**Background**

Pickers in small warehouses and hospital stores spend much of the shift walking goods to the packing bench. They need a self-driving indoor delivery robot: a low cart with an open load tray and a touchscreen. A standing worker lays goods in, taps a destination and goes back to picking. The pilot series is 60 robots a year.

**Goals**

- Carry 100 kg, with its centre within 100 mm of the tray's middle and up to 150 mm above its floor.
- Offer at least 380 by 500 mm of flat loading area with a raised edge.
- Drive at 1.2 m/s and run 8 hours on a charge, at 48 V and an average of 95 W.
- Put the centres of the screen and an emergency stop 950 to 1,200 mm above the floor.
- Detect people and low objects. Stop from full speed on a level floor within 1.1 m, even if the drive electronics fail.
- Let one person push a stopped robot aside.
- Keep the parts made for it under 2,500 dollars a robot, first-year tooling included.

**Constraints**

- It passes a 600 mm opening and turns on the spot within a 900 mm circle.
- It weighs at most 65 kg empty, so that two people can lift it.
- Floors are dry, hard or carpeted, and not flat. Following accessibility rules, they have 1:12 ramps, bevelled sills of 13 mm and square edges of 6.4 mm.
- No tracks or markers may be laid.
- The existing charging dock has two contacts, 136 and 162 mm above the floor, the upper one positive, giving 54.6 V and 8 A.
- Battery and computer are changed with hand tools, the robot on its wheels and the tray in place.

# The design

**What the ramp and the load ask**

I allow 60 kg for the robot, so 160 kg moves. A 1:12 ramp needs 160 × 9.81 × 0.083 = 130 N, and rolling at 2% adds 31 N. The load may sit 100 mm off the middle in any direction, and this governs the wheel positions more than its weight does.

**Drive wheels in the middle, worker behind**

Two driven wheels on one axle under the middle turn the robot on the spot. With the axle 200 mm further back, the front corner would sweep a circle of about 1,040 mm, over the 900 allowed. With it in the middle, the furthest point is the screen head's lower corner, 384 mm out.

The screen stands on a post behind the tray. An arm over the tray would obstruct loading. The post is only 26 mm deep, so it costs little length.

**Three points on a floor that isn't flat**

Springs could press the drive wheels down. A laden stop at 1.2 m/s² takes 160 × 1.2 = 192 N, which at a friction of 0.6 needs 320 N on the two tyres. Springs would take that from the empty robot's 589 N too, and leave its casters less than half. I use rockers instead. Each carries a drive wheel 115 mm behind its pivot and a caster ahead, so grip grows with the load.

Two rear casters bolted to the frame would make four supports, and a twisted floor would unload one. They hang on a cross beam that pivots about the driving direction, so the frame stands on three points. The beam turns 2.5° each way, which is 13 mm across its 300 mm. A 13 mm sill under the drive wheels turns the rockers 4.8° of their 5°.

The rocker pivots lie 28 mm ahead of the furthest forward load, so a rated load at rest on the level can't tip the frame forward.

The beam is 8 mm S355. A rear caster carries up to about 491 N, which gives 491 × 132 = 65 N·m at the boss screws and 137 MPa in the net section. With the wheel trailing outward it is 163 MPa, against a yield of 355. Rockers, pivot blocks and boss are milled 6061. Pivots are 20 mm hardened shafts in PTFE-lined bushes.

**Hub motors, because a gearmotor would meet the base plate**

The base plate's underside is 17.5 mm above the drive axle, and the axle rises 10 mm with its rocker. An in-line gearmotor between the rockers could therefore be only 15 mm across. Direct-drive hub motors need no room there. Two at 7 N·m rated push 2 × 7 / 0.0825 = 170 N, against 161 N on a hard ramp. Carpet takes about a tenth more than rated, for the length of a ramp. The peak is 485 N.

Spring-applied brakes of 8 N·m hold 194 N, against 130 N on the ramp. A rotary switch lifts both from the battery, so the robot can be pushed.

**Carrying the tray**

A 4 mm steel base plate carries the running gear and most of the electrics. Six hexagon pillars hold a 5 mm aluminium deck, and four spacers hold the tray. The two front pillars stand on the rockers' pivot blocks, which takes their load straight down.

The tray floor is 5 mm 5052. As a beam over the 315 mm between spacers it sees 981 × 315 / 4 = 77 N·m, or 41 MPa, against a yield of about 65 where welding softens it. A flat-bar rim is welded round it.

**Seeing over the skirt and under the scan**

A 270° safety scanner looks out of an open bay under the tray and also maps the building, so no markers are needed. The front pillars stand in its blind wedge. It can't see low objects, so a time-of-flight camera looks through the front skirt 165 mm above the floor.

A safety relay makes the driver brake at 1.2 m/s². The stop takes 1.2² / 2.4 = 0.60 m plus 0.12 m of reaction, 0.72 m in all. If the driver fails, the spring brakes close after 0.28 s and stop 160 kg with 194 N, in about 0.93 m. The protective field reaches 1.2 m.

**A thin post from bars and covers**

A welded tube would need cutting and joining at the tilt, and would hide the leads. Two milled rails of 15 by 22 mm, with milled feet and necks half-lapped to them, carry the load. Two folded 2 mm covers close the post and come off for the leads. A fore-and-aft push of 100 N at the top gives about 50 MPa in the foot's 10 mm lap. The screen faces the worker, tilted 50°.

**Skins for sixty robots**

At an assumed 20,000 dollars a mould, four moulded skins would add over 1,300 dollars a robot in the first year, more than half the allowance. So none of the made pieces is moulded:

- The skirts are 4 mm ABS, laser cut and bent hot. They therefore curve only round upright corners.
- The band above them has a sloping shoulder, light pockets and screw wells, so its halves are printed in nylon, as is the head shell.
- Brackets, plates and covers are laser cut and folded where needed.
- Pillars and posts are sawn bar.

**Power and leads**

The 48 V, 20 Ah pack holds 960 Wh, or 10.1 hours at 95 W. It feeds the driver through a fuse, a main switch and two contactors. Two 12 V converters supply most of the rest. The dock's current passes a blocking diode, so the bars are dead off the dock.

Motor leads leave through the hollow axles and rise in slack loops through 30 mm holes, which pass their plugs. Most front leads run in two ducts beside the battery, and screen leads inside the post.

**Built from the floor up, serviced from the ends**

1. The beam, rockers and motors go under the base plate. Each pair of pivot blocks is screwed down only when its shaft is through both.
2. The electrics on the base plate follow from above and the battery and scanner from the front, then the bay plate, deck and post.
3. The skirts, band and tray close it.

In service the rear skirt draws off after two screws and exposes the computer and fuses. The front skirt takes eight, then scanner and battery slide out forward. The screws are reached from the side through the bay, with the tray in place.

**Check against the brief**

- Payload: the beam and tray floor pass the sums above; the whole load path is to be tested. With the beam on its stop, one rear caster can see about 983 N, just over the 981 N of a 100 kg type. So the rear casters are a stronger type of the same height, rated at 125 kg or 1,226 N. Up a ramp the load's height adds 981 × 0.083 × 0.443 / 0.302 = 119 N, and the robot's own a little more, so they are to be tested there.
- Loading area: met, 422 by 572 mm of mat.
- Speed: met on the level; 139 rpm gives 1.2 m/s.
- Run time: to be tested. A 16 Ah pack would hold 768 Wh for the 760 needed, with almost no reserve for ageing. The 20 Ah pack's 960 Wh leave about a fifth for ageing, at about 2 kg more. Grown in height alone from the smaller one it would stand 110 × 20 / 16 = 138 mm high, and the bay plate leaves 126. So it is 120 mm high and a denser type, with 200 Wh a litre instead of 175.
- Screen and stop height: met, about 1,062 and 1,048 mm.
- Detection: ahead, scanner and camera cover people and objects from 50 mm high, to be tested; lower ones are missed. So are low objects within about 220 mm of the lens, under its view, and beside the robot; the cameras' number and tilt must close these gaps. Straight behind the robot it is missed, as no sensor looks there. A second camera, on the safety relay, must look back, its place and tilt still to be worked out, with a field that leaves out the dock while the robot creeps on to it. Both must cover lower objects; how low is to be tested, with 13 mm sills to let pass and the foot of a ramp, which rises 356 / 12 = 30 mm between the front casters and the end of the shortest field.
- Stopping: 0.72 and 0.93 m calculated, to be tested with the load furthest back, when the tyres have about 330 N and need 320.
- Pushing aside: met by the brake release, as long as the pack holds some charge; laden, it takes about 31 N on the level. With a flat pack it is missed, as the brakes stay on: a hand release within reach must be added.
- Cost: not shown; the made parts and their tooling are to be priced against the 2,500 dollars. Bent sheet, sawn bar and mould-free skins serve it.
- Opening and turning: met, 506 mm wide and a 768 mm circle; the wider body asked for below must keep to both limits.
- Mass: the pieces add up to about 59 kg, and the specification carries 60. Both are under 65, but the wider body adds to them; to be weighed.
- Ramp: the motors suffice, but grip with the load furthest back is to be tested.
- Sill: missed from a standstill with the load furthest back. The rear casters then need about 420 N on a 1:2 bevel, and the tyres, with about 330 N on them, grip only about 200 N at a friction of 0.6. Rolling over it is to be tested; the rockers stay just short of their stops.
- Square edge: missed from a standstill with the load furthest back, where the rear casters need about 640 N. Rolling at 0.3 m/s the robot has 7.2 J for a lift of about 5.4 J; to be tested. After a stop at a sill or edge, the controller must back off for a run-up, its speed still to be worked out.
- No markers: met.
- Dock: met, bars at 136 and 162 mm.
- Service: met in the layout.

These weak spots stay open:

- With the load 100 mm to one side, the frame leans on to a beam stop at a sideways 0.3 to 0.5 m/s², and sooner with it towards a rear corner, so laden curves must stay under 0.2. The wider stance must raise this.
- About 43 kg on the tray's very front edge nods the frame forward. After 4° the rockers meet their stops, and the front casters, 72 mm ahead of the pivots, hold it. How far the pivots can move forward is to be worked out with the stance.
- Empty, a push of about 73 N on the head lifts the rear casters, and about 82 N sideways tips the robot. The stop button needs 20 N. The wheels must stand further out, in a wider body; how far the 600 mm opening allows is to be worked out. Even wheels 300 mm out would hold only 589 × 0.3 / 1.06 = 167 N, and someone can lean harder, so the head's face also carries a warning not to lean on it.
- Down a ramp the spring brakes have only 64 N to spare, so descents must be held to 0.3 m/s; how the safety relay learns of the slope is to be worked out.
- The bumper stands 3 mm proud and the tray's front corners 4 mm outside it, so it is a last resort at creep speed.

The model that follows doesn't have the wider stance, the second camera or the hand release within reach yet. Please don't release it until these, the cameras' number and tilt, the run-up, the descents and the cost are settled.

design.py (build123d, millimetres) builds the pieces and their assembly, and ends with product, the parts list, where each made piece names the folder of its shop programs. Its other words: bodies: what moves as one, the first standing still; joins: how the copies of a body hold; joints: a tree, each at 0 in the pose drawn; holds_by: the pair that keeps a setting, or hand, or load; stops: copies that meet at the end of a range; rolls: how it runs on the floor; cables: drawn only; order: each copy with the way it comes from, and how far; show: about six seconds of the product at work; along: threaded on before the wire is fixed; carries: the load of its use; yearly: how many are made in a year; spec: the ratings, loads, sizes and flows of such a product; drives: what moves each axis; tools: tool points with their payload; tolerances: datums, sizes and fits that matter, by piece. Part 1 of 4:

FILE: design.py
"""X runs across, +y is the way it drives, z is up. The origin lies on the floor under the drive axle."""
import math

from build123d import *


# ---------------------------------------------------------------- sizes: body
WIDTH, LENGTH, CORNER = 500, 580, 115
SKIRT_WALL, SKIRT_FOOT, SKIRT_TOP, SKIRT_CHAMFER, SKIRT_EDGE = 4, 33, 254, 3, 1.5
SEAM_Y, SEAM_GAP = -12, 0.4
BAY_Y, BAY_FLOOR, BAY_TOP = -61, 233, 285
RIM_STEP = (-84, -70)  # between these the rear skirt's rim slants down to the bay
TAB_Y, TAB_H, TAB_T, TAB_INSET = -93, 68, 3, 4.4  # the two ears behind the rim are pieces of their own
GLUE = 0.1  # bond line
LINER_INSET = SKIRT_WALL + GLUE
LUG_W, LUG_L, LUG_T, BOSS_INSET, CARRIER_STRIP_H = 30, 20, 10, 15, 46
BUMPER_Y, BUMPER_Z, BUMPER_H, BUMPER_PROUD = 74, 38, 24, 3
WAIST_T, WAIST_Z = 2, 240
SLIDE_GAP = 1  # the rear skirt draws off under the band with this much room
BAND_WALL, BAND_FOOT, BAND_SHOULDER, BAND_TOP, BAND_SLOPE = 3, 269, 318, 344, 38
SHOULDER_R, CROWN_R = 9, 15
BAND_OPENING = 62  # inset of the opening under the tray
WELL_FLOOR, LIMITER_D = 3, 7  # a metal sleeve takes the preload of each band screw
LIGHT_Z, LIGHT_H, LIGHT_SHORT, LIGHT_LONG, LENS_T, LIGHT_DEPTH = 299, 16, 15, 30, 3, 8
SOCKET_Z, USB_Y, POWER_Y, SOCKET_PITCH = 304, 1, 63, 29
TRAY_W, TRAY_L, TRAY_R, TRAY_Y, TRAY_Z, TRAY_T = 450, 600, 55, -13, 349, 5
RIM_T, RIM_H, RIM_GAP, MAT_T = 8, 35, 0.6, 1
CONTACT_W, CONTACT_H, CONTACT_R, CONTACT_Z, CONTACT_RECESS = 118, 47, 8, 149, 2
BAR_L, BAR_W, BAR_T, BAR_EDGE, BAR_PITCH, BAR_HOLES = 108, 12, 4, 2, 26, 96
INSULATOR_T, BAR_POCKET, CONTACT_T, NUT_H, RING_T, RING_ARM, RING_BARREL = 15, 1, 3, 2.4, 0.8, 9, 10
BAR_STUD_D, BAR_STUD_L, BAR_STUD_WAY, BAR_THREAD, SPRING_WASHER_T = 10, 16, 10.5, 8, 1  # each bar's own stud takes its ring terminal
CONTACT_BRACKET_W, CONTACT_NOTCH_W, CONTACT_NOTCH_Z = 72, 34, 125  # the notch keeps the bracket 5 off studs and terminals
FAN_X, FAN_Y, FAN_HOLE, GUARD_SPOKES = 184, 165, 86, 7  # the guard's spokes are flat
FAN_SIZE, FAN_T, FAN_PITCH, GUARD_SIZE, GUARD_T, MESH_T, STUD_L = 80, 15, 71.5, 88, 3, 1, 30  # 80 mm fan frame

# ---------------------------------------------------------------- sizes: post and head
POST_W, POST_D, POST_Y, COVER_T, COVER_R = 156, 26, -340, 2, 5
HEEL_Z, FOOT_RAKE, KNEE_Z, TILT, NECK_L = 328, 26, 918, 50, 190
RAIL_W, RAIL_D, RAIL_Z, RAIL_L = 15, POST_D - 2 * COVER_T, 626, 562
RAIL_SCREW, COVER_SCREW_X, COVER_PITCH, NECK_SCREW = 231, 69, 166, 42
RAIL_DOWEL, FRONT_PITCH, FRONT_NECK_SCREW = 266, 138, 150
CHEEK_T, LAP_L, LAP_GAP, TOE_Y, TOE_H = 25, 63, 0.2, -205, 28
HEAD_W, HEAD_L, HEAD_T, HEAD_R, HEAD_EDGE, HEAD_START = 368, 206, 46, 18, 4, 47
HEAD_WALL, HEAD_PLATE_T, HEAD_PLATE_GAP, STOP_WALL = 3, 3, 0.8, 6
GASKET_T, GASKET_ROOM, GASKET_W = 3, 2, 6  # foam, squeezed by a third
SCREEN_W, SCREEN_L, SCREEN_R, SCREEN_X = 284, 182, 12, -32
SCREEN_T, SCREEN_BACK, VESA = 8, 14, 75  # VESA MIS-D 75, M4
STOP_HOLE, STOP_D, STOP_TRAVEL = 22.3, 40, 3  # IEC 60947-5-1 panel hole
WARNING_SIZE, WARNING_T, WARNING_X = (56, 90), 0.2, 145  # beside the screen

# ---------------------------------------------------------------- sizes: running gear and frame
WHEEL_D, TYRE_W, TRACK = 165, 50, 380
AXLE_D, AXLE_FLATS, AXLE_OUT = 16, 12, 73
PIVOT_Y, PIVOT_Z, SHAFT_D, END_PLAY = 115, 62, 20, 0.2  # the pivot is the frame's front tipping line, so it lies ahead of any rated load
BLOCK_X, BLOCK_T, BLOCK_L, BLOCK_PITCH, BLOCK_DOWEL_PITCH, BLOCK_FOOT = 109, 25, 76, 32, 60, 22
ROCKER_T, ROCKER_FOOT, BEAM_TOP, NOSE_T = 30, 43, 85, 24
JAW_FOOT, JAW_TOP, JAW_THROAT, ROCKER_SLIDE = 52, 146, -50, 30  # the rocker's tail is a jaw that slides back round the base plate
WHEEL_UP, WHEEL_DOWN = 5, -4  # degrees that a rocker turns; a drive wheel rides over a 13 mm sill short of its stop
CLAMP_L, CLAMP_T, CLAMP_PITCH = 52, 10, 30
BUSH_D, BUSH_L, COLLAR_D, COLLAR_T, WASHER_T = 23, 11.5, 30, 1.5, 3  # ISO 3547 flange bush 20 x 23
BUFFER_D, BUFFER_H, UP_BUFFER_Y, DOWN_BUFFER_Y = 20, 10, -88, -72  # one under the base plate, one on it
CASTER_X, CASTER_Y, CASTER_H, CASTER_D, CASTER_TRAIL, RACE_D = 150, 212, 100, 75, 25, 56
REAR_CASTER_H, REAR_CASTER_D, REAR_RACE_D, CASTER_PITCH = 82, 63, 46, (64, 42)  # low ones, so that their beam swings under the base plate
BEAM_Y, BEAM_SWING = -187, 2.5  # the rear beam's pivot, and the degrees that it turns each way: 13 mm under one caster
BEAM_T, BEAM_W, BEAM_WAIST, BEAM_EDGE, BEAM_R, BEAM_HOLE, BEAM_BUFFER_H = 8, 64, 48, 9, 6, 28, 5
BEAM_BOSS_W, BEAM_BOSS_L, BEAM_BOSS_PITCH, BEAM_DOWEL_IN, BEAM_DOWEL_HOLE = 50, 68, (36, 44), 12, 6.4
STEM_D, STEM_L, STEM_WAY, ROCKER_WAY = 12, 22, 66, 38  # the front casters' stems, and the ways through the base plate
TAIL_WAY, NOSE_WAY = (-58, 68), (141, 264)  # from and to, along y
BASE_T, BASE_INSET, BAY_T, DECK_Z, DECK_T, DECK_INSET = 4, 5, 3, 290, 5, 13
DRIVER_WAY = 13  # notches in the deck's rim let a straight driver down to the bay screws
PILLAR_AF, PILLAR_END, PILLAR_EDGE, STUD_IN, SHEET_T, SHEET_R = 18, 22, 2, 12, 2, 2  # hexagon bar, its corners turned off at the ends
PILLAR_WAY = PILLAR_END + 2  # the front pillars pass the bay plate
DOWEL_D, DOWEL_L, DOWEL_IN, PEG_L = 6, 18, 8, 10
PIN_SLOT_W, PIN_SLOT_L = DOWEL_D + 0.08, 8  # each block's second dowel stands in a slot, which clocks the block and lets the pitch stray

# ---------------------------------------------------------------- sizes: electrics
BATTERY_W, BATTERY_L, BATTERY_H, BATTERY_Y, BATTERY_FOOT_T = 160, 250, 120, 55, 4
GUIDE_PIN_D, GUIDE_PIN_X, GUIDE_PIN_Z, BATTERY_STOP_W, BATTERY_STOP_H = 8, 13, 19, 52, 32
PLUG_L, DATA_PLUG_L = 22, 35  # how far a power plug, and a USB or RJ45 plug, stands out
SWITCH_X, SWITCH_Z, SWITCH_SIZE, SWITCH_DEPTH = 195, 261, 44, 52  # main switch left and brake release right, in the bay's wall
DUCT_X, DUCT_Y, DUCT_W, DUCT_H, DUCT_L = 89.5, 50, 15, 60, 240
SHELF_W, SHELF_L, SHELF_Y, SHELF_H, FLANGE = 160, 104, -192, 61, 20
DRIVER_Y, RESISTOR_X, RESISTOR_Y, DIN_X, DIN_Y, DIN_L = -187, 210, -170, 150, -185, 170
SCANNER_Y, SCANNER_SIZE, SCANNER_Z, SCANNER_PLATE_T = 232, 60, 197, 3
CAMERA_W, CAMERA_D, CAMERA_H, CAMERA_Y, CAMERA_Z, CAMERA_THREAD = 90, 30, 26, 269, 165, 8  # it sees what lies under the scan plane
CAMERA_FACE, CAMERA_NOSE, CAMERA_GAP, CAMERA_PLUG_X, CAMERA_PLUG_L = (82, 20), 4, 2, 20, 10  # its face stands in a window of the front skirt
SLEEVE_H = 8  # the levelling screws squeeze rubber sleeves of 10 to this, 1 more or less
BRACKET_W, BRACKET_L, BRACKET_FLANGE, BRACKET_WINDOW_Z = 104, 92, 44, 150
SLOT_Y, SLOT_W, SLOT_L, GROMMET_HOLE, MOTOR_HOLE = -92, 150, 38, 14, 30  # a motor's plug passes its hole
BOARD_Y, BOARD_T, STANDOFF_L = -22, 1.6, 12
POWER_X, POWER_SIZE, CONTROL_X, CONTROL_SIZE = -82, (156, 90), 66, (100, 80)
IMU_Y, ROUTER_Y, ANTENNA_X, ANTENNA_Y, ANTENNA_T = 62, 165, 148, 52, 1  # the antennas lie in the head

WAIST_H = BAND_FOOT - SLIDE_GAP - WAIST_Z
AXLE_Z = WHEEL_D / 2
BASE_TOP = CASTER_H + BASE_T
BAY_Z = BAY_FLOOR - BAY_T
DECK_TOP = DECK_Z + DECK_T
ROCKER_X = BLOCK_X + BLOCK_T / 2 + END_PLAY + COLLAR_T + ROCKER_T / 2
SHAFT_END = ROCKER_X + ROCKER_T / 2 + COLLAR_T + END_PLAY
BEAM_FACE, BEAM_BOSS_H = REAR_CASTER_H + BEAM_T, 2 * (REAR_CASTER_H - PIVOT_Z)
BEAM_BLOCK_WAY = BEAM_BOSS_L / 2 + COLLAR_T + END_PLAY + BLOCK_T / 2
BEAM_SHAFT_END = BEAM_BLOCK_WAY + BLOCK_T / 2 + END_PLAY
CLAMP_FACE = -AXLE_FLATS / 2 + 0.4  # the clamp plate bears on the axle's flat, not on the rocker
BATTERY_BACK, BATTERY_FRONT = BATTERY_Y - BATTERY_L / 2, BATTERY_Y + BATTERY_L / 2
BATTERY_STOP_Y = BATTERY_BACK - 2
SHELF_TOP = BASE_TOP + SHELF_H
BRACKET_TOP = SCANNER_Z - SCANNER_PLATE_T - SLEEVE_H
BOARD_Z = DECK_Z + STANDOFF_L
RAIL_X = (POST_W - RAIL_W) / 2
RAIL_Y = POST_Y + POST_D / 2
CHEEK_X = POST_W / 2 - CHEEK_T
LAP_T = CHEEK_T - RAIL_W
INSULATOR_Y = -LENGTH / 2 + CONTACT_RECESS
SIDES = (1, -1)
CORNER_CENTRE = (WIDTH / 2 - CORNER, LENGTH / 2 - CORNER)

# ISO 273 clearance holes, ISO 261 pitches, and the shanks of the self-clinching hardware
CLEAR = {3: 3.4, 4: 4.5, 5: 5.5, 6: 6.6}
PITCH = {3: 0.5, 4: 0.7, 5: 0.8, 6: 1.0, 12: 1.75}
CLINCH_HOLE = {4: 5.4, 6: 8.7}
STANDOFF_HOLE, INSERT_HOLE = 4.2, 5.6  # an M4 heat-set insert is 6.3 over its knurl
LEAD_IN, SLOT_LEAD_IN, EDGE_BREAK = 0.4, 1, 0.4  # chamfers of seats, of the axle slot, and of cut edges that a hand meets
# depths of the blind threads
END_THREAD, END_CHAMFER, CLAMP_THREAD, FOOT_THREAD, NECK_THREAD, TIE_THREAD, COVER_THREAD, INSERT_DEPTH = 14, 0.5, 15, 15, 13, 12, 8, 8.5
UP, DOWN, RIGHT, LEFT, AHEAD, BACK = (0, 0, 1), (0, 0, -1), (1, 0, 0), (-1, 0, 0), (0, 1, 0), (0, -1, 0)
ON, UNDER = (Align.CENTER, Align.CENTER, Align.MIN), (Align.CENTER, Align.CENTER, Align.MAX)
CUT, KEEP = Mode.SUBTRACT, Mode.INTERSECT


def both(points):
    """The points of the right side, then those of the left."""
    return [(s * x, y) for s in SIDES for x, y in points]


def four(dx, dy, x=0, y=0):
    """The corners of a pattern dx by dy about x, y."""
    return [(x + a * dx / 2, y + b * dy / 2) for a in SIDES for b in SIDES]


def facing(point, way):
    """A place on a face, its z pointing out of the work."""
    return Location(Plane(point, z_dir=way))


def on_top(points, z):
    return [Pos(x, y, z) for x, y in points]


def beneath(points, z):
    return [facing((x, y, z), DOWN) for x, y in points]


# ---------------------------------------------------------------- hole patterns
FRONT_CASTERS, REAR_CASTERS = both([(ROCKER_X, CASTER_Y)]), both([(CASTER_X, -CASTER_Y)])
CASTER_HOLES = [p for x, y in REAR_CASTERS for p in four(*CASTER_PITCH, x, y)]
UP_BUFFERS, DOWN_BUFFERS = both([(ROCKER_X, UP_BUFFER_Y)]), both([(ROCKER_X, DOWN_BUFFER_Y)])
BUFFERS = UP_BUFFERS + DOWN_BUFFERS
BLOCKS, BLOCK_SCREWS = both([(BLOCK_X, PIVOT_Y)]), both([(BLOCK_X, PIVOT_Y + BLOCK_PITCH / 2)])
BLOCK_PINS = both([(BLOCK_X, PIVOT_Y + s * BLOCK_DOWEL_PITCH / 2) for s in SIDES])
PIN_HOLES, PIN_SLOTS = BLOCK_PINS[::2], BLOCK_PINS[1::2]
BEAM_BLOCKS = [(0, BEAM_Y + s * BEAM_BLOCK_WAY) for s in SIDES]
BEAM_BLOCK_SCREWS, BEAM_PINS = ([(s * pitch / 2, y) for _, y in BEAM_BLOCKS for s in SIDES] for pitch in (BLOCK_PITCH, BLOCK_DOWEL_PITCH))
BEAM_PIN_HOLES, BEAM_PIN_SLOTS = BEAM_PINS[::2], BEAM_PINS[1::2]
BEAM_BOSS_SCREWS, BEAM_BOSS_PINS = four(*BEAM_BOSS_PITCH, y=BEAM_Y), both([(BEAM_BOSS_PITCH[0] / 2, BEAM_Y)])
FRONT_PILLARS = both([(BLOCK_X, PIVOT_Y - BLOCK_PITCH / 2)])  # on the pivot blocks, in the scanner's blind wedge
REAR_PILLARS = both([(100, -115), (100, -258)])
PILLARS = FRONT_PILLARS + REAR_PILLARS
BAY_POSTS = both([(BLOCK_X, -35), (BLOCK_X, 160)])
SPACERS = both([(130, 125), (130, -190)])
SKIRT_RESTS = both([(WIDTH / 2 - BOSS_INSET, -110), (60, BOSS_INSET - LENGTH / 2)])
CORNER_BOSS = Vector(CORNER_CENTRE) + Vector(CORNER - BOSS_INSET, 0).rotate(Axis.Z, 52)
FRONT_BOSSES = both([(WIDTH / 2 - BOSS_INSET, SEAM_Y + 17), (WIDTH / 2 - BOSS_INSET, 101), (CORNER_BOSS.X, CORNER_BOSS.Y), (70, LENGTH / 2 - BOSS_INSET)])
REAR_BOSSES = both([(WIDTH / 2 - BOSS_INSET, SEAM_Y - 17)])
BAND_WELLS = [(200, -110), (200, 120), (110, 240), (130, -240)]
FANS = both([(FAN_X, FAN_Y)])
FAN_STUDS = [p for x, y in FANS for p in four(FAN_PITCH, FAN_PITCH, x, y)]
BATTERY_HOLES = both([(24, BATTERY_FRONT + 40)])  # ahead of the handle, under the bay plate's opening
BATTERY_STOP_HOLES = both([(GUIDE_PIN_X, BATTERY_STOP_Y - 15)])
GUIDE_PINS = both([(GUIDE_PIN_X, GUIDE_PIN_Z)])
FLOOR_NUTS = REAR_PILLARS + BAY_POSTS + BATTERY_HOLES
SHELF_HOLES = four(SHELF_W + FLANGE + 2, 76, y=SHELF_Y)
COMPUTER_HOLES = four(132, 70)
DRIVER_HOLES = four(132, 50)
RESISTOR_HOLES = [(0, -40), (0, 40)]
DIN_HOLES = [(0, s * (DIN_L / 2 - 9)) for s in SIDES]
DIN_RAILS = both([(DIN_X, DIN_Y)])
DIN_SCREWS = both([(DIN_X, DIN_Y + y) for _, y in DIN_HOLES])
CONTACT_HOLES = both([(24, -252)])
INSULATOR_HOLES = both([(24, 0)])
BARS, BAR_SCREWS = [(0, s * BAR_PITCH / 2) for s in SIDES], four(BAR_HOLES, BAR_PITCH)
BRACKET_HOLES = four(BRACKET_W + 22, 36, y=SCANNER_Y + 18)
BRACKET_PEGS = both([(88, SCANNER_Y - 32)])  # they set the scanner's heading
LEVEL_SCREWS = [(40, -20), (-40, -20), (0, 37)]  # about the scanner; a key reaches them with the front skirt off
SCANNER_HOLES = both([(22, 10)])
CAMERA_HOLES = both([(25, -3)])
MOTOR_LEAD, BUMPER_LEAD, BUMPER_TAIL_Y = (45, -97), (-215, 190), 100
FOOT_SCREWS_Y = (-268, -228)
FOOT_SCREWS = both([(CHEEK_X + CHEEK_T / 2, y) for y in FOOT_SCREWS_Y])
POWER_HOLES = four(POWER_SIZE[0] - 10, POWER_SIZE[1] - 10) + [(-33, s * (POWER_SIZE[1] / 2 - 5)) for s in SIDES]
CONTROL_HOLES = four(CONTROL_SIZE[0] - 10, CONTROL_SIZE[1] - 10)
IMU_HOLES = both([(27, 0)])
ROUTER_HOLES = four(114, 44)
REAR_ROWS = [COVER_PITCH * (k - 1.5) for k in range(4)]
FRONT_ROWS = [FRONT_PITCH * (k - 1.5) for k in range(4)]
HEAD_BOLTS_S = (80, 170)  # along the neck
HEAD_MIDDLE = HEAD_START + HEAD_L / 2
HEAD_BOLTS = both([(CHEEK_X + CHEEK_T / 2, s - HEAD_MIDDLE) for s in HEAD_BOLTS_S])
HEAD_BOSSES = four(300, HEAD_L - 20)
HEAD_WINDOW, HEAD_WINDOW_Y = (60, 40), -33  # cable way
VESA_HOLES = four(VESA, VESA)


def moved(points, x, y):
    return [(x + u, y + v) for u, v in points]


BASE_TAPS = (BATTERY_STOP_HOLES + SHELF_HOLES + moved(DRIVER_HOLES, 0, DRIVER_Y) + moved(RESISTOR_HOLES, RESISTOR_X, RESISTOR_Y)
             + DIN_SCREWS + CONTACT_HOLES + BRACKET_HOLES)
DECK_TAPS = both(BAND_WELLS) + moved(IMU_HOLES, 0, IMU_Y) + moved(ROUTER_HOLES, 0, ROUTER_Y)
STANDOFFS = moved(POWER_HOLES, POWER_X, BOARD_Y) + moved(CONTROL_HOLES, CONTROL_X, BOARD_Y)

# The keyed plugs of the two boards, from each board's middle, and those along the fronts of the driver and the computer
POWER_PLUGS = {"precharge": (-62, -36), "battery": (-20, -36), "computer": (-4, -36), "relay": (10, -36), "scanner": (22, -36), "left fan": (34, -36),
               "right fan": (46, -36), "screen": (58, -36), "link": (-58, 37), "button": (-44, 37), "router": (40, 37), "control": (56, 37)}
CONTROL_PLUGS = {"driver": (-33, -32), "computer": (-16, -32), "relay": (1, -32), "rear left light": (18, -32), "rear right light": (30, -32),
                 "supply": (-33, 32), "inertial": (-18, 32), "front left light": (2, 32), "front right light": (16, 32), "link": (30, 32)}
DRIVER_PLUGS = {"plus": -28, "minus": -19, "brakes": -10, "safety": -1, "release": 8, "control": 18, "battery": 28}
COMPUTER_PLUGS = {"supply": -45, "screen": -27, "router": -9, "socket": 9, "control": 27, "scanner": 45}
COMPUTER_CAMERA_X, COMPUTER_CAMERA_Z = 36, 32  # the camera's plug stands over that row

# ---------------------------------------------------------------- the post's line, and the frames on it
NECK_WAY = Vector(0, math.cos(math.radians(TILT)), math.sin(math.radians(TILT)))
NECK_OUT = Vector(0, -NECK_WAY.Z, NECK_WAY.Y)
KNEE = Vector(0, POST_Y, KNEE_Z)


def on_neck(x, s, depth=0):
    """The point s up the neck from its knee, depth under its outer face."""
    return KNEE + Vector(x, 0, 0) + NECK_WAY * s - NECK_OUT * depth


def knee_line(depth, s):
    """y and z of the knee and of the neck's end, depth under the outer face."""
    end = on_neck(0, s, depth)
    return [(POST_Y + depth, KNEE_Z - depth * math.tan(math.radians(90 - TILT) / 2)), (end.Y, end.Z)]


def heel_line(depth):
    """y and z of the two folds of the raked foot, depth under the outer face."""
    rise = depth * math.tan(math.radians(90 - FOOT_RAKE) / 2)
    drop = (-LENGTH / 2 - POST_Y) * math.tan(math.radians(FOOT_RAKE))
    return [(-LENGTH / 2 + depth, HEEL_Z - drop + rise), (POST_Y + depth, HEEL_Z + rise)]


HEAD = Location(Plane(on_neck(0, HEAD_MIDDLE), x_dir=RIGHT, z_dir=NECK_OUT))
NECK = Location(Plane(on_neck(CHEEK_X, 0), x_dir=NECK_WAY, z_dir=RIGHT))
FOOT = Location(Plane((CHEEK_X, POST_Y, DECK_TOP), x_dir=AHEAD, z_dir=RIGHT))
CONTACT = Location(Plane((0, INSULATOR_Y, CONTACT_Z), x_dir=RIGHT, z_dir=BACK))
STOP = HEAD * Pos(HEAD_W / 2, 0, HEAD_T / 2) * Rot(0, 90, 0)
SWITCH, RELEASE = (Location(Plane((x, BAY_Y, SWITCH_Z), x_dir=LEFT, z_dir=AHEAD)) for x in (-SWITCH_X, SWITCH_X))
TO_LEFT = Pos(-2 * CHEEK_X, 0, 0)
DRIVES = [Rot(0, 0, 0), Rot(0, 0, 180)]
ROCKERS = [Pos(s * ROCKER_X, 0, AXLE_Z) for s in SIDES]
AXLE = Pos(TRACK / 2, 0, AXLE_Z) * Rot(0, 90, 0)
# right rear, right front, left rear, left front
LIGHTS = [Pos(CORNER_CENTRE[0], -CORNER_CENTRE[1], LIGHT_Z), Pos(*CORNER_CENTRE, LIGHT_Z) * Rot(0, 0, 90),
          Pos(-CORNER_CENTRE[0], -CORNER_CENTRE[1], LIGHT_Z) * Rot(0, 180, 0), Pos(-CORNER_CENTRE[0], CORNER_CENTRE[1], LIGHT_Z) * Rot(0, 0, -90) * Rot(0, 180, 0)]
LIGHT_LEAD = (CORNER - LIGHT_DEPTH, LIGHT_LONG - 8, 0)


def hat(width, height, flange):
    """The middle line of a hat section in 2 mm sheet: width and height outside, standing on 0."""
    x, z = (width - SHEET_T) / 2, SHEET_T / 2
    return [(-width / 2 - flange, z), (-x, z), (-x, height - z), (x, height - z), (x, z), (width / 2 + flange, z)]


def corner_line(radius, short=LIGHT_SHORT, long=LIGHT_LONG):
    """The middle line of a strip that wraps a corner, about the corner's centre."""
    return [(-short, -radius), (radius, -radius), (radius, long)]


def end_line(inset, y, end):
    """The middle line of a strip that runs from y round the front (end 1) or the rear (-1) and back to y."""
    x, far = WIDTH / 2 - inset, end * (LENGTH / 2 - inset)
    return [(end * x, y), (end * x, far), (-end * x, far), (-end * x, y)]


# Middle lines of the folded pieces
REAR_COVER_LINE = [(-LENGTH / 2 + COVER_T / 2, BAND_FOOT), *heel_line(COVER_T / 2), *knee_line(COVER_T / 2, NECK_L + COVER_T)]
FRONT_COVER_LINE = [(POST_Y + POST_D - COVER_T / 2, TRAY_Z + 4), *knee_line(POST_D - COVER_T / 2, NECK_L + COVER_T / 2), knee_line(COVER_T + 0.4, NECK_L + COVER_T / 2)[1]]
SHELF_LINE = hat(SHELF_W, SHELF_H, FLANGE)
BRACKET_LINE = hat(BRACKET_W, BRACKET_TOP - BASE_TOP, BRACKET_FLANGE)
BATTERY_STOP_LINE = [(BATTERY_STOP_Y - 23, SHEET_T / 2), *((BATTERY_STOP_Y - SHEET_T / 2, z) for z in (SHEET_T / 2, BATTERY_STOP_H))]
CONTACT_LINE = [*((INSULATOR_Y + INSULATOR_T + CONTACT_T / 2, z) for z in (CONTACT_Z - BASE_TOP + 12, CONTACT_T / 2)), (CONTACT_HOLES[0][1] + 8, CONTACT_T / 2)]
BAY_LINE = [(0, BAY_T / 2), (BAY_Y - BAY_T / 2, BAY_T / 2), (BAY_Y - BAY_T / 2, DECK_Z - 2 - BAY_Z)]
REAR_SKIRT_LINE = end_line(SKIRT_WALL / 2, SEAM_Y - SEAM_GAP / 2, -1)
FRONT_SKIRT_LINE = end_line(SKIRT_WALL / 2, SEAM_Y + SEAM_GAP / 2, 1)
WAIST_LINE = end_line(LINER_INSET + WAIST_T / 2, TAB_Y - 0.4, -1)
BUMPER_LINE = end_line(LINER_INSET + SKIRT_WALL / 2, BUMPER_Y - 10, 1)
LENS_R = CORNER - LENS_T / 2
LENS_LINE = corner_line(LENS_R)


# ---------------------------------------------------------------- features
def outline(inset, mode=Mode.ADD):
    """The body's plan, set in by inset."""
    return RectangleRounded(WIDTH - 2 * inset, LENGTH - 2 * inset, CORNER - inset, mode=mode)


def block(x0, x1, y0, y1, z0, z1, mode=Mode.ADD):
    with Locations(((x0 + x1) / 2, (y0 + y1) / 2, (z0 + z1) / 2)):
        Box(abs(x1 - x0), abs(y1 - y0), abs(z1 - z0), mode=mode)


def disc(d, z0, z1, mode=Mode.ADD):
    with Locations((0, 0, (z0 + z1) / 2)):
        Cylinder(d / 2, abs(z1 - z0), mode=mode)


def rounds(points, d, mode=CUT):
    with Locations(*points):
        Circle(d / 2, mode=mode)


def bore(places, d, depth):
    with Locations(*places):
        disc(d, -depth, 0, CUT)


def drill_depth(size, depth):
    """The tap drill runs three pitches and a little past the thread."""
    return depth + math.ceil(3 * PITCH[size] + 0.1)


def tapped(places, size, depth):
    """Blind threads, with the tap drill's run-out and point."""
    core, deep = (size - PITCH[size]) / 2, drill_depth(size, depth)
    bore(places, size, depth)
    bore(places, 2 * core, deep)
    with Locations(*places), Locations((0, 0, -deep)):
        Cone(0, core, core / math.tan(math.radians(59)), align=UNDER, mode=CUT)


def lead_in(places, d):
    with Locations(*places):
        Cone(d / 2, d / 2 + LEAD_IN, LEAD_IN, align=UNDER, mode=CUT)


def countersunk(places, size, depth):
    """ISO 10642 seats."""
    bore(places, CLEAR[size], depth)
    with Locations(*places):
        Cone(size / 2, 1.12 * size, 0.62 * size, align=UNDER, mode=CUT)


def strip(line, thickness, radius, plane=Plane.XY):
    """The section of a folded strip: its middle line, thickness and inside radius."""
    with BuildSketch(plane) as section:
        with BuildLine():
            FilletPolyline(*line, radius=radius + thickness / 2)
        trace(line_width=thickness)
    return section.sketch


def ring(outer, inner, z, y0=-LENGTH, y1=LENGTH):
    """The body's plan at z between two insets (solid without an inner one), from y0 to y1."""
    with BuildSketch(Plane.XY.offset(z)) as plan:
        outline(outer)
        if inner is not None:
            outline(inner, CUT)
        with Locations((0, (y0 + y1) / 2)):
            Rectangle(2 * WIDTH, y1 - y0, mode=KEEP)
    return plan.sketch


def arc_strip(outer, inner, longer=0):
    """A strip round one corner between two insets, longer than the lens at both ends."""
    return strip(corner_line(CORNER - (outer + inner) / 2, LIGHT_SHORT + longer, LIGHT_LONG + longer), inner - outer, CORNER - inner)


def near(vertices, points):
    return [vertices.sort_by_distance(Vector(p))[0] for p in points]


def sleeve(outer, inner, length, edge=0):
    with BuildPart() as part:
        disc(outer, 0, length)
        if edge:
            chamfer(part.edges().filter_by(GeomType.CIRCLE), edge)
        disc(inner, 0, length, CUT)
    return part.part


def tapped_ends(length):
    tapped([Pos(0, 0, length), facing((0, 0, 0), DOWN)], 6, END_THREAD)


def hex_bar(length):
    """A spanner holds it; it has an M6 thread in each end."""
    with BuildPart() as part:
        disc(PILLAR_END, 0, length)
        chamfer(part.edges().filter_by(GeomType.CIRCLE), PILLAR_EDGE + END_CHAMFER)
        with BuildSketch():
            RegularPolygon(PILLAR_AF / 2, 6, major_radius=False)
        extrude(amount=length, mode=KEEP)
        tapped_ends(length)
    return part.part


# ---------------------------------------------------------------- frame
def make_base_plate():
    """Wheels, rockers and front casters rise through it; the battery stands on it."""
    with BuildPart() as part:
        with BuildSketch():
            outline(BASE_INSET)
            with Locations(*both([(TRACK / 2 + TYRE_W / 2, 0)])):
                RectangleRounded(2 * TYRE_W + 10, WHEEL_D + 19, 5, mode=CUT)
            with Locations(*both([(ROCKER_X + ROCKER_WAY / 2, sum(TAIL_WAY) / 2)])):
                RectangleRounded(2 * ROCKER_WAY, TAIL_WAY[1] - TAIL_WAY[0], 5, mode=CUT)
            with Locations(*both([(ROCKER_X, sum(NOSE_WAY) / 2)])):
                RectangleRounded(ROCKER_WAY, NOSE_WAY[1] - NOSE_WAY[0], 3, mode=CUT)
            rounds(FRONT_CASTERS, STEM_WAY)
            rounds(FRONT_PILLARS + BLOCK_SCREWS + BEAM_BLOCK_SCREWS, CLEAR[6])
            rounds(PIN_HOLES + BEAM_PIN_HOLES, DOWEL_D + 0.02)
            with Locations(*PIN_SLOTS):
                SlotOverall(PIN_SLOT_L, PIN_SLOT_W, rotation=90, mode=CUT)
            with Locations(*BEAM_PIN_SLOTS):
                SlotOverall(PIN_SLOT_L, PIN_SLOT_W, mode=CUT)
            rounds(BRACKET_PEGS, DOWEL_D - 0.02)
            rounds(both([MOTOR_LEAD]), MOTOR_HOLE)
            rounds([BUMPER_LEAD], GROMMET_HOLE)
            rounds(FLOOR_NUTS, CLINCH_HOLE[6])
            rounds(BUFFERS, 6)
            rounds(BASE_TAPS, 4)
        extrude(amount=BASE_T)
    return part.part


def make_pillar():
    return hex_bar(DECK_Z - BASE_TOP)


def make_bay_post():
    return hex_bar(BAY_Z - BASE_TOP)


def make_tray_spacer():
    return hex_bar(TRAY_Z - DECK_TOP)


def make_deck():
    with BuildPart() as part:
        with BuildSketch():
            outline(DECK_INSET)
            with Locations((0, SLOT_Y)):
                RectangleRounded(SLOT_W, SLOT_L, 8, mode=CUT)
            with Locations(*[outward(*p) * Pos(DRIVER_WAY / 2, 0) for p in REAR_BOSSES + FRONT_BOSSES]):
                SlotOverall(2 * DRIVER_WAY, DRIVER_WAY, mode=CUT)
            rounds(PILLARS + SPACERS + FOOT_SCREWS, CLEAR[6])
            rounds(STANDOFFS, STANDOFF_HOLE)
            rounds(DECK_TAPS, 4)
        extrude(amount=DECK_T)
    return part.part


def make_bay_plate():
    """The floor of the scanner bay; its rear wall is folded up from it."""
    with BuildPart() as part:
        extrude(ring(SKIRT_WALL + 0.8, None, 0, y0=BAY_Y + 5), BAY_T)
        extrude(strip(BAY_LINE, BAY_T, BAY_T, Plane.YZ), WIDTH / 2 - 9, both=True)
        with BuildSketch():
            rounds(FANS, FAN_HOLE, Mode.ADD)
            rounds(FAN_STUDS, 3, Mode.ADD)
            rounds(FRONT_BOSSES + REAR_BOSSES, 5, Mode.ADD)
            rounds(BAY_POSTS, 7, Mode.ADD)
            rounds(FRONT_PILLARS, PILLAR_WAY, Mode.ADD)
            with Locations((0, SCANNER_Y + SCANNER_SIZE / 2)):  # the scanner draws out forward
                RectangleRounded(SCANNER_SIZE + 5, 2 * SCANNER_SIZE + 5, 7)
        extrude(amount=BAY_T, mode=CUT)
        bore([Pos(0, 0, -BAY_Z) * p for p in (SWITCH, RELEASE)], STOP_HOLE, BAY_T)
    return part.part


def make_fan_guard():
    with BuildPart() as part:
        with BuildSketch() as openings:
            Circle(37)
            Circle(9, mode=CUT)
            with PolarLocations(25, GUARD_SPOKES):
                Rectangle(50, 5, mode=CUT)
            fillet(openings.vertices().filter_by(lambda v: math.hypot(v.X, v.Y) > 20), 5)
        extrude(amount=GUARD_T)
        windows = part.part
        with BuildSketch():
            RectangleRounded(GUARD_SIZE, GUARD_SIZE, 9)
            rounds(four(FAN_PITCH, FAN_PITCH), 3.6)
        extrude(amount=GUARD_T)
        add(windows, mode=CUT)
    return part.part


def make_fan_mesh():
    """It keeps fingers from the blades; its wires are drawn one way only."""
    with BuildPart() as part:
        with BuildSketch():
            RectangleRounded(FAN_SIZE, FAN_SIZE, 4)
            rounds(four(FAN_PITCH, FAN_PITCH), 4.3)
        extrude(amount=MESH_T)
        with BuildSketch():
            with GridLocations(5, 1, 15, 1):
                Rectangle(4, FAN_SIZE)
            Circle(38, mode=KEEP)
        extrude(amount=MESH_T, mode=CUT)
    return part.part


# ---------------------------------------------------------------- suspension
SHAFT_SEAT = SHAFT_D + 0.03  # the shaft is sold ground to 20 h6
SCREW_SINK = (11, 7)  # counterbore for an M6 cap screw
AXLE_SLOT = AXLE_D + 0.1
BLOCK_H = CASTER_H - PIVOT_Z
BLOCK_MOUTHS = [facing((s * BLOCK_T / 2, 0, 0), (s, 0, 0)) for s in SIDES]
BLOCK_THREADS = on_top([(0, s * BLOCK_PITCH / 2) for s in SIDES], BLOCK_H)
BLOCK_DOWEL_SEATS = on_top([(0, s * BLOCK_DOWEL_PITCH / 2) for s in SIDES], BLOCK_H)
BLOCK_SET_SCREW = facing((0, 0, -BLOCK_FOOT), DOWN)
CLAMP_HOLES = [(0, s * CLAMP_PITCH / 2) for s in SIDES]
BUSH_MOUTHS = [facing((s * ROCKER_T / 2, PIVOT_Y, PIVOT_Z - AXLE_Z), (s, 0, 0)) for s in SIDES]
STEM_SEAT = facing((0, CASTER_Y, CASTER_H - AXLE_Z), DOWN)
BEAM_BOSS_MOUTHS = [facing((0, s * BEAM_BOSS_L / 2, 0), (0, s, 0)) for s in SIDES]
BEAM_BOSS_THREADS, BEAM_BOSS_SEATS = (on_top(moved(points, 0, -BEAM_Y), BEAM_BOSS_H / 2) for points in (BEAM_BOSS_SCREWS, BEAM_BOSS_PINS))
# At the end of the beam's swing, the rim of one of its buffers meets the base plate.
BEAM_BUFFER_RIM = (BLOCK_H - (BEAM_FACE + BEAM_BUFFER_H - PIVOT_Z) * math.cos(math.radians(BEAM_SWING))) / math.sin(math.radians(BEAM_SWING))
BEAM_BUFFERS = both([(BEAM_BUFFER_RIM - BUFFER_D / 2, -CASTER_Y)])


def land(y, face_z, angle):
    """The point at y of a land that lies flat on a buffer's face when the rocker has turned by angle."""
    turn = math.radians(angle)
    return y, PIVOT_Z + (face_z - PIVOT_Z) / math.cos(turn) + (y - PIVOT_Y) * math.tan(turn)


UP_STOP, DOWN_STOP = (CASTER_H - BUFFER_H, WHEEL_UP), (BASE_TOP + BUFFER_H, WHEEL_DOWN)
LOWER_TIP, UPPER_TIP = UP_BUFFER_Y - 16, DOWN_BUFFER_Y - 9
# y, z and radius of the rocker's corners: from the tail along the underside to the nose, back over the top, and round the jaw
ROCKER_CORNERS = [(LOWER_TIP, JAW_FOOT + 4, 3), (-40, JAW_FOOT, 7), (-32, AXLE_Z + CLAMP_FACE, 7), (32, AXLE_Z + CLAMP_FACE, 7), (58, ROCKER_FOOT, 10),
                  (125, ROCKER_FOOT, 10), (177, 87, 5), (177, CASTER_H, 6.5), (CASTER_Y + 18, CASTER_H, 3), (CASTER_Y + 18, CASTER_H + NOSE_T, 3),
                  (162, CASTER_H + NOSE_T, 10), (143, BEAM_TOP, 7), (56, BEAM_TOP, 7), (-30, JAW_TOP, 10), (UPPER_TIP, JAW_TOP, 3),
                  (*land(UPPER_TIP, *DOWN_STOP), 2), (*land(JAW_THROAT, *DOWN_STOP), 7), (*land(JAW_THROAT, *UP_STOP), 7), (*land(LOWER_TIP, *UP_STOP), 2)]


def block_side():
    with BuildSketch(Plane.YZ) as side:
        half = [(15, -BLOCK_FOOT), (BLOCK_L / 2, 12), (BLOCK_L / 2, BLOCK_H)]
        Polygon(*half, *[(-y, z) for y, z in reversed(half)], align=None)
        fillet(near(side.vertices(), both(half[:2])), 8)
    return side.sketch


def make_pivot_block():
    """It hangs under the base plate and holds the cross shaft or the beam's; one dowel locates it, and the other, in a slot, clocks it. The origin is on the shaft."""
    with BuildPart() as part:
        extrude(block_side(), BLOCK_T / 2, both=True)
        bore(BLOCK_MOUTHS[:1], SHAFT_SEAT, BLOCK_T)
        lead_in(BLOCK_MOUTHS, SHAFT_SEAT)
        tapped(BLOCK_THREADS, 6, END_THREAD)
        bore(BLOCK_DOWEL_SEATS, DOWEL_D - 0.02, DOWEL_L - BASE_T)
        lead_in(BLOCK_DOWEL_SEATS, DOWEL_D - 0.02)
        bore([BLOCK_SET_SCREW], 6, BLOCK_FOOT)
    return part.part


def shaft(length):
    with BuildPart() as part:
        disc(SHAFT_D, 0, length)
        chamfer(part.edges().filter_by(GeomType.CIRCLE), END_CHAMFER)
        tapped_ends(length)
    return part.part


def make_pivot_shaft():
    """It runs across under the base plate, so that the wheels' overhang bends it and not the plate."""
    return shaft(2 * SHAFT_END)


def make_end_washer():
    return sleeve(COLLAR_D, CLEAR[6], WASHER_T)


def rocker_side():
    corners = [(y, z - AXLE_Z) for y, z, _ in ROCKER_CORNERS]
    with BuildSketch(Plane.YZ) as side:
        Polygon(*corners, align=None)
        for corner, (_, _, radius) in zip(corners, ROCKER_CORNERS):
            fillet(near(side.vertices(), [corner]), radius)
    return side.sketch


def make_rocker():
    """It shares the load between the drive wheel behind its pivot and the caster ahead; its jaw meets the two buffers. The origin is on the axle."""
    with BuildPart() as part:
        extrude(rocker_side(), ROCKER_T / 2, both=True)
        chamfer(part.edges().filter_by(Plane.YZ), EDGE_BREAK)
        block(-ROCKER_T, ROCKER_T, -AXLE_SLOT / 2, AXLE_SLOT / 2, -AXLE_D, AXLE_FLATS / 2, CUT)
        chamfer([part.edges().filter_by(Axis.X).sort_by_distance((0, s * AXLE_SLOT / 2, CLAMP_FACE))[0] for s in SIDES], SLOT_LEAD_IN)
        bore(BUSH_MOUTHS[:1], BUSH_D, ROCKER_T)
        lead_in(BUSH_MOUTHS, BUSH_D)
        tapped(beneath(CLAMP_HOLES, CLAMP_FACE), 6, CLAMP_THREAD)
        bore([STEM_SEAT], STEM_D, NOSE_T)
    return part.part


def make_axle_clamp():
    with BuildPart() as part:
        with BuildSketch():
            RectangleRounded(ROCKER_T, CLAMP_L, 4)
            rounds(CLAMP_HOLES, CLEAR[6])
        extrude(amount=CLAMP_T)
    return part.part


def make_pivot_bush():
    """z = 0 is the face that its collar stops on."""
    with BuildPart() as part:
        disc(BUSH_D + 0.04, COLLAR_T - BUSH_L, 0)
        chamfer(part.edges().group_by(Axis.Z)[0], 0.5)
        disc(COLLAR_D, 0, COLLAR_T)
        disc(SHAFT_D + 0.06, -BUSH_L, COLLAR_T, CUT)
    return part.part


def make_buffer(height=BUFFER_H, stud=BUFFER_H):
    with BuildPart() as part:
        disc(BUFFER_D, -height, 0)
        disc(6, 0, stud)
    return part.part


def make_rear_beam():
    """It shares the load between the rear casters, so that the frame stands on three points: the beam's pivot and those of the two rockers."""
    pad_l, pad_w = (pitch + 2 * BEAM_EDGE for pitch in CASTER_PITCH)
    flare = (pad_w - BEAM_WAIST) / 2
    # x, y and width of each station: at the blocks' ends, at the waist, and at both ends of the caster's pad
    stations = [(BLOCK_L / 2, BEAM_Y, BEAM_W), (CASTER_X - pad_l / 2 - flare, -CASTER_Y, BEAM_WAIST), *((CASTER_X - s * pad_l / 2, -CASTER_Y, pad_w) for s in SIDES)]
    half = [(x, y + s * width / 2) for s in SIDES for x, y, width in stations[::s]]
    with BuildPart() as part:
        with BuildSketch() as plan:
            Polygon(*half, *[(-x, y) for x, y in reversed(half)], align=None)
            fillet(plan.vertices(), BEAM_R)
            rounds(REAR_CASTERS, BEAM_HOLE)
            rounds(CASTER_HOLES + BEAM_BUFFERS, 6)
            rounds(BEAM_BOSS_SCREWS, CLEAR[6])
            rounds(BEAM_BOSS_PINS, BEAM_DOWEL_HOLE)
        extrude(amount=BEAM_T)
    return part.part


def make_beam_boss():
    """It is screwed under the beam's middle, and turns in two bushes between the blocks. The origin is on the shaft."""
    with BuildPart() as part:
        Box(BEAM_BOSS_W, BEAM_BOSS_L, BEAM_BOSS_H)
        bore(BEAM_BOSS_MOUTHS[:1], BUSH_D, BEAM_BOSS_L)
        lead_in(BEAM_BOSS_MOUTHS, BUSH_D)
        tapped(BEAM_BOSS_THREADS, 6, END_THREAD)
        bore(BEAM_BOSS_SEATS, DOWEL_D - 0.02, BEAM_DOWEL_IN)
        lead_in(BEAM_BOSS_SEATS, DOWEL_D - 0.02)
    return part.part


def make_beam_shaft():
    return shaft(2 * BEAM_SHAFT_END)


# ---------------------------------------------------------------- hub motor, about its axis; the axle points to -z
HUB_D, STACK_D, STACK_L, STATOR_TEETH, MAGNETS = 132, 112, 30, 27, 30

MAGNET_D, MAGNET_T, MAGNET_GAP, BACK_IRON_T = STACK_D + 1, 2.5, 1.5, 3  # the magnets are bonded in a steel ring that closes their flux
MAGNET_SEAT = MAGNET_D + 2 * MAGNET_T
BACK_IRON_D = MAGNET_SEAT + 2 * BACK_IRON_T
SPIDER_D = 64
LEAD_WAYS = ((-5, 5), (40, 3))  # place and size of the axle's cross holes: to winding and encoder, and to the brake's coil
HUB_BEARINGS = (-TYRE_W / 2 + 1, TYRE_W / 2 - 14)  # two 6003
BRAKE_D, BRAKE_FACE, BRAKE_END, LINING_D, LINING_Z, LINING_T, SPLINE_D = 92, 26, 48, 76, 29, 3, 28


def make_hub_stator():
    """The toothed stack of insulated 0.5 mm laminations, drawn as one."""
    with BuildPart() as part:
        with BuildSketch():
            Circle(38)
            with PolarLocations(45, STATOR_TEETH):
                Rectangle(20, 5)
            with PolarLocations(STACK_D / 2 - 1.4, STATOR_TEETH):
                Rectangle(2, 10)
            Circle(SPIDER_D / 2, mode=CUT)
        extrude(amount=STACK_L / 2, both=True)
    return part.part


def make_hub_axle():
    """The hollow axle with its flats, and the spider that carries the stack."""
    with BuildPart() as part:
        disc(SPIDER_D, -2, 2)
        disc(22, HUB_BEARINGS[0] + 10, HUB_BEARINGS[1])
        disc(17, -TYRE_W / 2 - 4, BRAKE_END)
        disc(AXLE_D, -AXLE_OUT, 0)
        for s in SIDES:
            block(s * AXLE_FLATS / 2, s * AXLE_D, -AXLE_D, AXLE_D, -AXLE_OUT, ROCKER_X + ROCKER_T / 2 - TRACK / 2, CUT)  # the shoulders stop on the rocker
        block(7, AXLE_D, -AXLE_D, AXLE_D, LINING_Z + LINING_T + 2, BRAKE_END, CUT)  # takes the brake's torque
        disc(7.5, -AXLE_OUT, BRAKE_END - 4, CUT)
        for z, d in LEAD_WAYS:
            bore([facing((0, SPIDER_D / 2, z), AHEAD)], d, SPIDER_D)
    return part.part


def make_hub_brake():
    """Magnet, springs, armature and counter plate on the axle's outer end, drawn as one, simplified.

    The release switch in the bay lifts both brakes; the lever that points to the floor frees one wheel on the bench.
    """
    with BuildPart() as part:
        disc(BRAKE_D, BRAKE_FACE, BRAKE_END)
        chamfer(part.edges().group_by(Axis.Z)[-1], 1)
        disc(LINING_D + 2, LINING_Z - 0.1, LINING_Z + LINING_T + 0.1, CUT)
        disc(SPLINE_D + 2, BRAKE_FACE, LINING_Z + LINING_T + 2, CUT)
        with BuildSketch():
            Circle(8.5)
            with Locations((7 + AXLE_D / 2, 0)):
                Rectangle(AXLE_D, AXLE_D, mode=CUT)
        extrude(amount=BRAKE_END, mode=CUT)
        block(BRAKE_D / 2 - 2, BRAKE_D / 2 + 6, -10, 10, BRAKE_END - 8, BRAKE_END - 5)
    return part.part


def make_hub_winding():
    with BuildPart() as part:
        with BuildSketch():
            Circle(53)
            Circle(39, mode=CUT)
        extrude(amount=STACK_L / 2 + 4, both=True)
        with PolarLocations(45, STATOR_TEETH):
            Box(22, 5, STACK_L, mode=CUT)
    return part.part


def make_hub_encoder():
    """The board with the Hall sensors and the encoder's read head."""
    with BuildPart() as part:
        disc(56, -10, -8.4)
        disc(22, -10, -8.4, CUT)
        with PolarLocations(22, 3, angular_range=90):
            block(-2, 2, -2.5, 2.5, -13, -10)
    return part.part


def make_hub_rotor():
    """The rim with both side covers, the axle's lip seal and the spline for the brake's lining."""
    with BuildPart() as part:
        disc(HUB_D, -TYRE_W / 2, TYRE_W / 2)
        disc(44, -TYRE_W / 2 - 3, 0)
        disc(STACK_D + 8, -TYRE_W / 2 + 5, TYRE_W / 2 - 5, CUT)
        disc(BACK_IRON_D, -STACK_L / 2, STACK_L / 2, CUT)  # the rim is cast round the back iron
        disc(44, -TYRE_W / 2, HUB_BEARINGS[0] + 10)
        disc(44, HUB_BEARINGS[1], TYRE_W / 2)
        disc(SPLINE_D, TYRE_W / 2, LINING_Z + LINING_T + 1)
        disc(35, HUB_BEARINGS[0], HUB_BEARINGS[1] + 10, CUT)
        disc(30, HUB_BEARINGS[0] - 1, HUB_BEARINGS[1] + 11, CUT)
        disc(17.2, -TYRE_W, TYRE_W, CUT)
    return part.part


def make_hub_magnets():
    with BuildPart() as part:
        with BuildSketch():
            Circle(MAGNET_SEAT / 2)
            Circle(MAGNET_D / 2, mode=CUT)
            with PolarLocations(MAGNET_D / 2, MAGNETS):
                Rectangle(4 * MAGNET_T, MAGNET_GAP, mode=CUT)
        extrude(amount=STACK_L / 2, both=True)
    return part.part


def make_hub_back_iron():
    with BuildPart() as part:
        disc(BACK_IRON_D, -STACK_L / 2, STACK_L / 2)
        disc(MAGNET_SEAT, -STACK_L / 2, STACK_L / 2, CUT)
    return part.part


def make_tyre():
    with BuildPart() as part:
        disc(WHEEL_D, -TYRE_W / 2, TYRE_W / 2)
        fillet(part.edges().filter_by(GeomType.CIRCLE), 9)
        disc(HUB_D, -TYRE_W / 2, TYRE_W / 2, CUT)
    return part.part


# ---------------------------------------------------------------- caster, about its swivel on the floor
CASTER_PLATE_T, CASTER_W, RACE_W = 3, 25, 13
BACKED_IN = Rot(0, 0, 180)


def caster_axle(d):
    return Pos(0, -CASTER_TRAIL, d / 2) * Rot(0, 90, 0)


def swivel_race(height, race, top):
    disc(race, height - 12, top)
    disc(12, height - 18, height - 12)
    disc(race - 2 * RACE_W, height - 21, height - 17.1)


def make_caster_plate():
    with BuildPart() as part:
        with BuildSketch(Plane.XY.offset(REAR_CASTER_H - CASTER_PLATE_T)):
            RectangleRounded(*(pitch + 2 * BEAM_EDGE for pitch in CASTER_PITCH), 8)
            rounds(four(*CASTER_PITCH), 7)
        extrude(amount=CASTER_PLATE_T)
        swivel_race(REAR_CASTER_H, REAR_RACE_D, REAR_CASTER_H - CASTER_PLATE_T)
    return part.part


def make_caster_stem():
    with BuildPart() as part:
        with BuildSketch(Plane.XY.offset(CASTER_H)):
            RegularPolygon(11, 6, major_radius=False)
        extrude(amount=-7)
        disc(STEM_D, CASTER_H, CASTER_H + STEM_L)
        swivel_race(CASTER_H, RACE_D, CASTER_H - 7)
    return part.part


def make_caster_fork(height=REAR_CASTER_H, d=REAR_CASTER_D, race=REAR_RACE_D):
    crown = height - 12
    with BuildPart() as part:
        with BuildSketch(Plane.YZ) as side:
            Polygon((20, crown), (-22, crown), (-CASTER_TRAIL - 12, d / 2 - 12), (-CASTER_TRAIL + 6, d / 2 - 12), (20, crown - 14), align=None)
            fillet(side.vertices().group_by(Axis.Y)[0], 7)
        extrude(amount=CASTER_W / 2 + 7, both=True)
        block(-CASTER_W / 2 - 4, CASTER_W / 2 + 4, -d, d, 0, crown - 5, CUT)
        disc(race, crown - 5, crown)
        disc(12.1, crown - 5, crown, CUT)
        with Locations(caster_axle(d)):
            disc(8, -CASTER_W / 2 - 7, CASTER_W / 2 + 7)
            for s in SIDES:
                disc(13, s * (CASTER_W / 2 + 0.1), s * (CASTER_W / 2 + 10))
    return part.part


def make_caster_wheel(d=REAR_CASTER_D):
    with BuildPart() as part:
        disc(d, -CASTER_W / 2, CASTER_W / 2)
        fillet(part.edges().filter_by(GeomType.CIRCLE), 5)
        for s in SIDES:
            disc(d - 21, s * (CASTER_W / 2 - 5), s * CASTER_W / 2, CUT)
        disc(28, -CASTER_W / 2, CASTER_W / 2)
        disc(8.06, -CASTER_W / 2, CASTER_W / 2, CUT)
    return part.part


# ---------------------------------------------------------------- skirts and band
def skirt_wall(line, top):
    """The bent wall of a skirt, its foot chamfered and its rim rounded."""
    with BuildPart() as outside:
        extrude(ring(0, None, SKIRT_FOOT), top - SKIRT_FOOT)
        chamfer(outside.edges().group_by(Axis.Z)[0], SKIRT_CHAMFER)
        fillet(outside.edges().group_by(Axis.Z)[-1], SKIRT_EDGE)
        extrude(ring(SKIRT_WALL, None, SKIRT_FOOT), top - SKIRT_FOOT, mode=CUT)
        block(-WIDTH, WIDTH, line[0][1], 2 * line[1][1], 0, top, KEEP)
    return outside.part


def make_rear_skirt():
    with BuildPart() as part:
        add(skirt_wall(REAR_SKIRT_LINE, SKIRT_TOP))
        with BuildSketch(Plane.YZ):
            Polygon((RIM_STEP[0], SKIRT_TOP), (RIM_STEP[1], BAY_FLOOR), (LENGTH, BAY_FLOOR), (LENGTH, SKIRT_TOP), align=None)
        extrude(amount=WIDTH, both=True, mode=CUT)
        with BuildSketch(Plane.XZ.offset(LENGTH / 2)):
            with Locations((0, CONTACT_Z)):
                RectangleRounded(CONTACT_W, CONTACT_H, CONTACT_R)
        extrude(amount=-SKIRT_WALL, mode=CUT)
    return part.part


def make_front_skirt():
    with BuildPart() as part:
        add(skirt_wall(FRONT_SKIRT_LINE, BAY_FLOOR))
        block(-WIDTH, WIDTH, BUMPER_Y, LENGTH, 0, BUMPER_Z + BUMPER_H + 0.5, CUT)
        with BuildSketch(Plane.XZ.offset(-LENGTH / 2)):  # the camera's window
            with Locations((0, CAMERA_Z)):
                RectangleRounded(*(size + 2 * CAMERA_GAP for size in CAMERA_FACE), 6)
        extrude(amount=SKIRT_WALL, mode=CUT)
    return part.part


def make_skirt_rest():
    """Cemented to the wall, which lies toward +x; it slides on to the base plate."""
    with BuildPart() as part:
        with BuildSketch() as plan:
            with Locations((BOSS_INSET - LINER_INSET - LUG_L / 2, 0)):
                Rectangle(LUG_L, LUG_W)
            fillet(plan.vertices().group_by(Axis.X)[0], 8)
        extrude(amount=LUG_T)
    return part.part


def make_skirt_lug():
    """The same block under the bay plate; it takes an M4 insert at its origin."""
    with BuildPart() as part:
        add(make_skirt_rest())
        disc(INSERT_HOLE, 0, LUG_T, CUT)
    return part.part


def outward(x, y):
    """The place of a lug or boss, its x toward the wall."""
    beyond = [math.copysign(max(abs(v) - c, 0), v) for v, c in zip((x, y), CORNER_CENTRE)]
    return Pos(x, y) * Rot(0, 0, math.degrees(math.atan2(beyond[1], beyond[0])))


def make_skirt_ledge():
    """The frame inside the front skirt's rim that the bay plate is screwed to."""
    with BuildPart() as part:
        with BuildSketch():
            add(ring(LINER_INSET, BOSS_INSET, 0, y0=SEAM_Y + 1))
            rounds(FRONT_BOSSES, 13, Mode.ADD)
            rounds(FRONT_BOSSES, INSERT_HOLE)
        extrude(amount=LUG_T)
    return part.part


def make_skirt_tab():
    """Two, on the band, close the waist; two more line up the seam."""
    with BuildPart() as part:
        with BuildSketch():
            RectangleRounded(TAB_H, BAY_Y - TAB_Y, 1)
        extrude(amount=TAB_T)
    return part.part


def make_waist_strip():
    with BuildPart() as part:
        extrude(strip(WAIST_LINE, WAIST_T, CORNER - LINER_INSET - WAIST_T), WAIST_H, dir=UP)
    return part.part


def make_bumper_carrier():
    with BuildPart() as part:
        extrude(strip(BUMPER_LINE, SKIRT_WALL, CORNER - LINER_INSET - SKIRT_WALL), CARRIER_STRIP_H, dir=UP)
        bore([facing((LINER_INSET - WIDTH / 2, BUMPER_TAIL_Y, BUMPER_H / 2), LEFT)], 7, SKIRT_WALL)
    return part.part


def make_bumper():
    """A pressure-sensitive rubber edge."""
    with BuildPart() as part:
        extrude(ring(-BUMPER_PROUD, None, 0), BUMPER_H)
        fillet(part.edges().filter_by(Plane.XY), 4)
        extrude(ring(LINER_INSET, None, 0), BUMPER_H, mode=CUT)
        block(-WIDTH, WIDTH, -LENGTH, BUMPER_Y + 0.5, 0, BUMPER_H, CUT)
    return part.part


def band_body(wall):
    """The band as a solid, or with wall the room inside it."""
    lean = math.atan2(BAND_TOP - BAND_SHOULDER, BAND_SLOPE)
    drop = wall * math.tan(math.pi / 4 - lean / 2)
    with BuildPart() as part:
        extrude(ring(wall, None, BAND_FOOT), BAND_SHOULDER - drop - BAND_FOOT)
        with BuildSketch(Plane.XY.offset(BAND_SHOULDER - drop)):
            outline(wall)
        extrude(amount=BAND_TOP - wall - BAND_SHOULDER + drop, taper=90 - math.degrees(lean))
        fillet(part.edges().filter_by(lambda e: abs(e.center().Z - BAND_SHOULDER + drop) < 0.01), SHOULDER_R - wall)
        fillet(part.edges().group_by(Axis.Z)[-1], CROWN_R - wall)
    return part.part
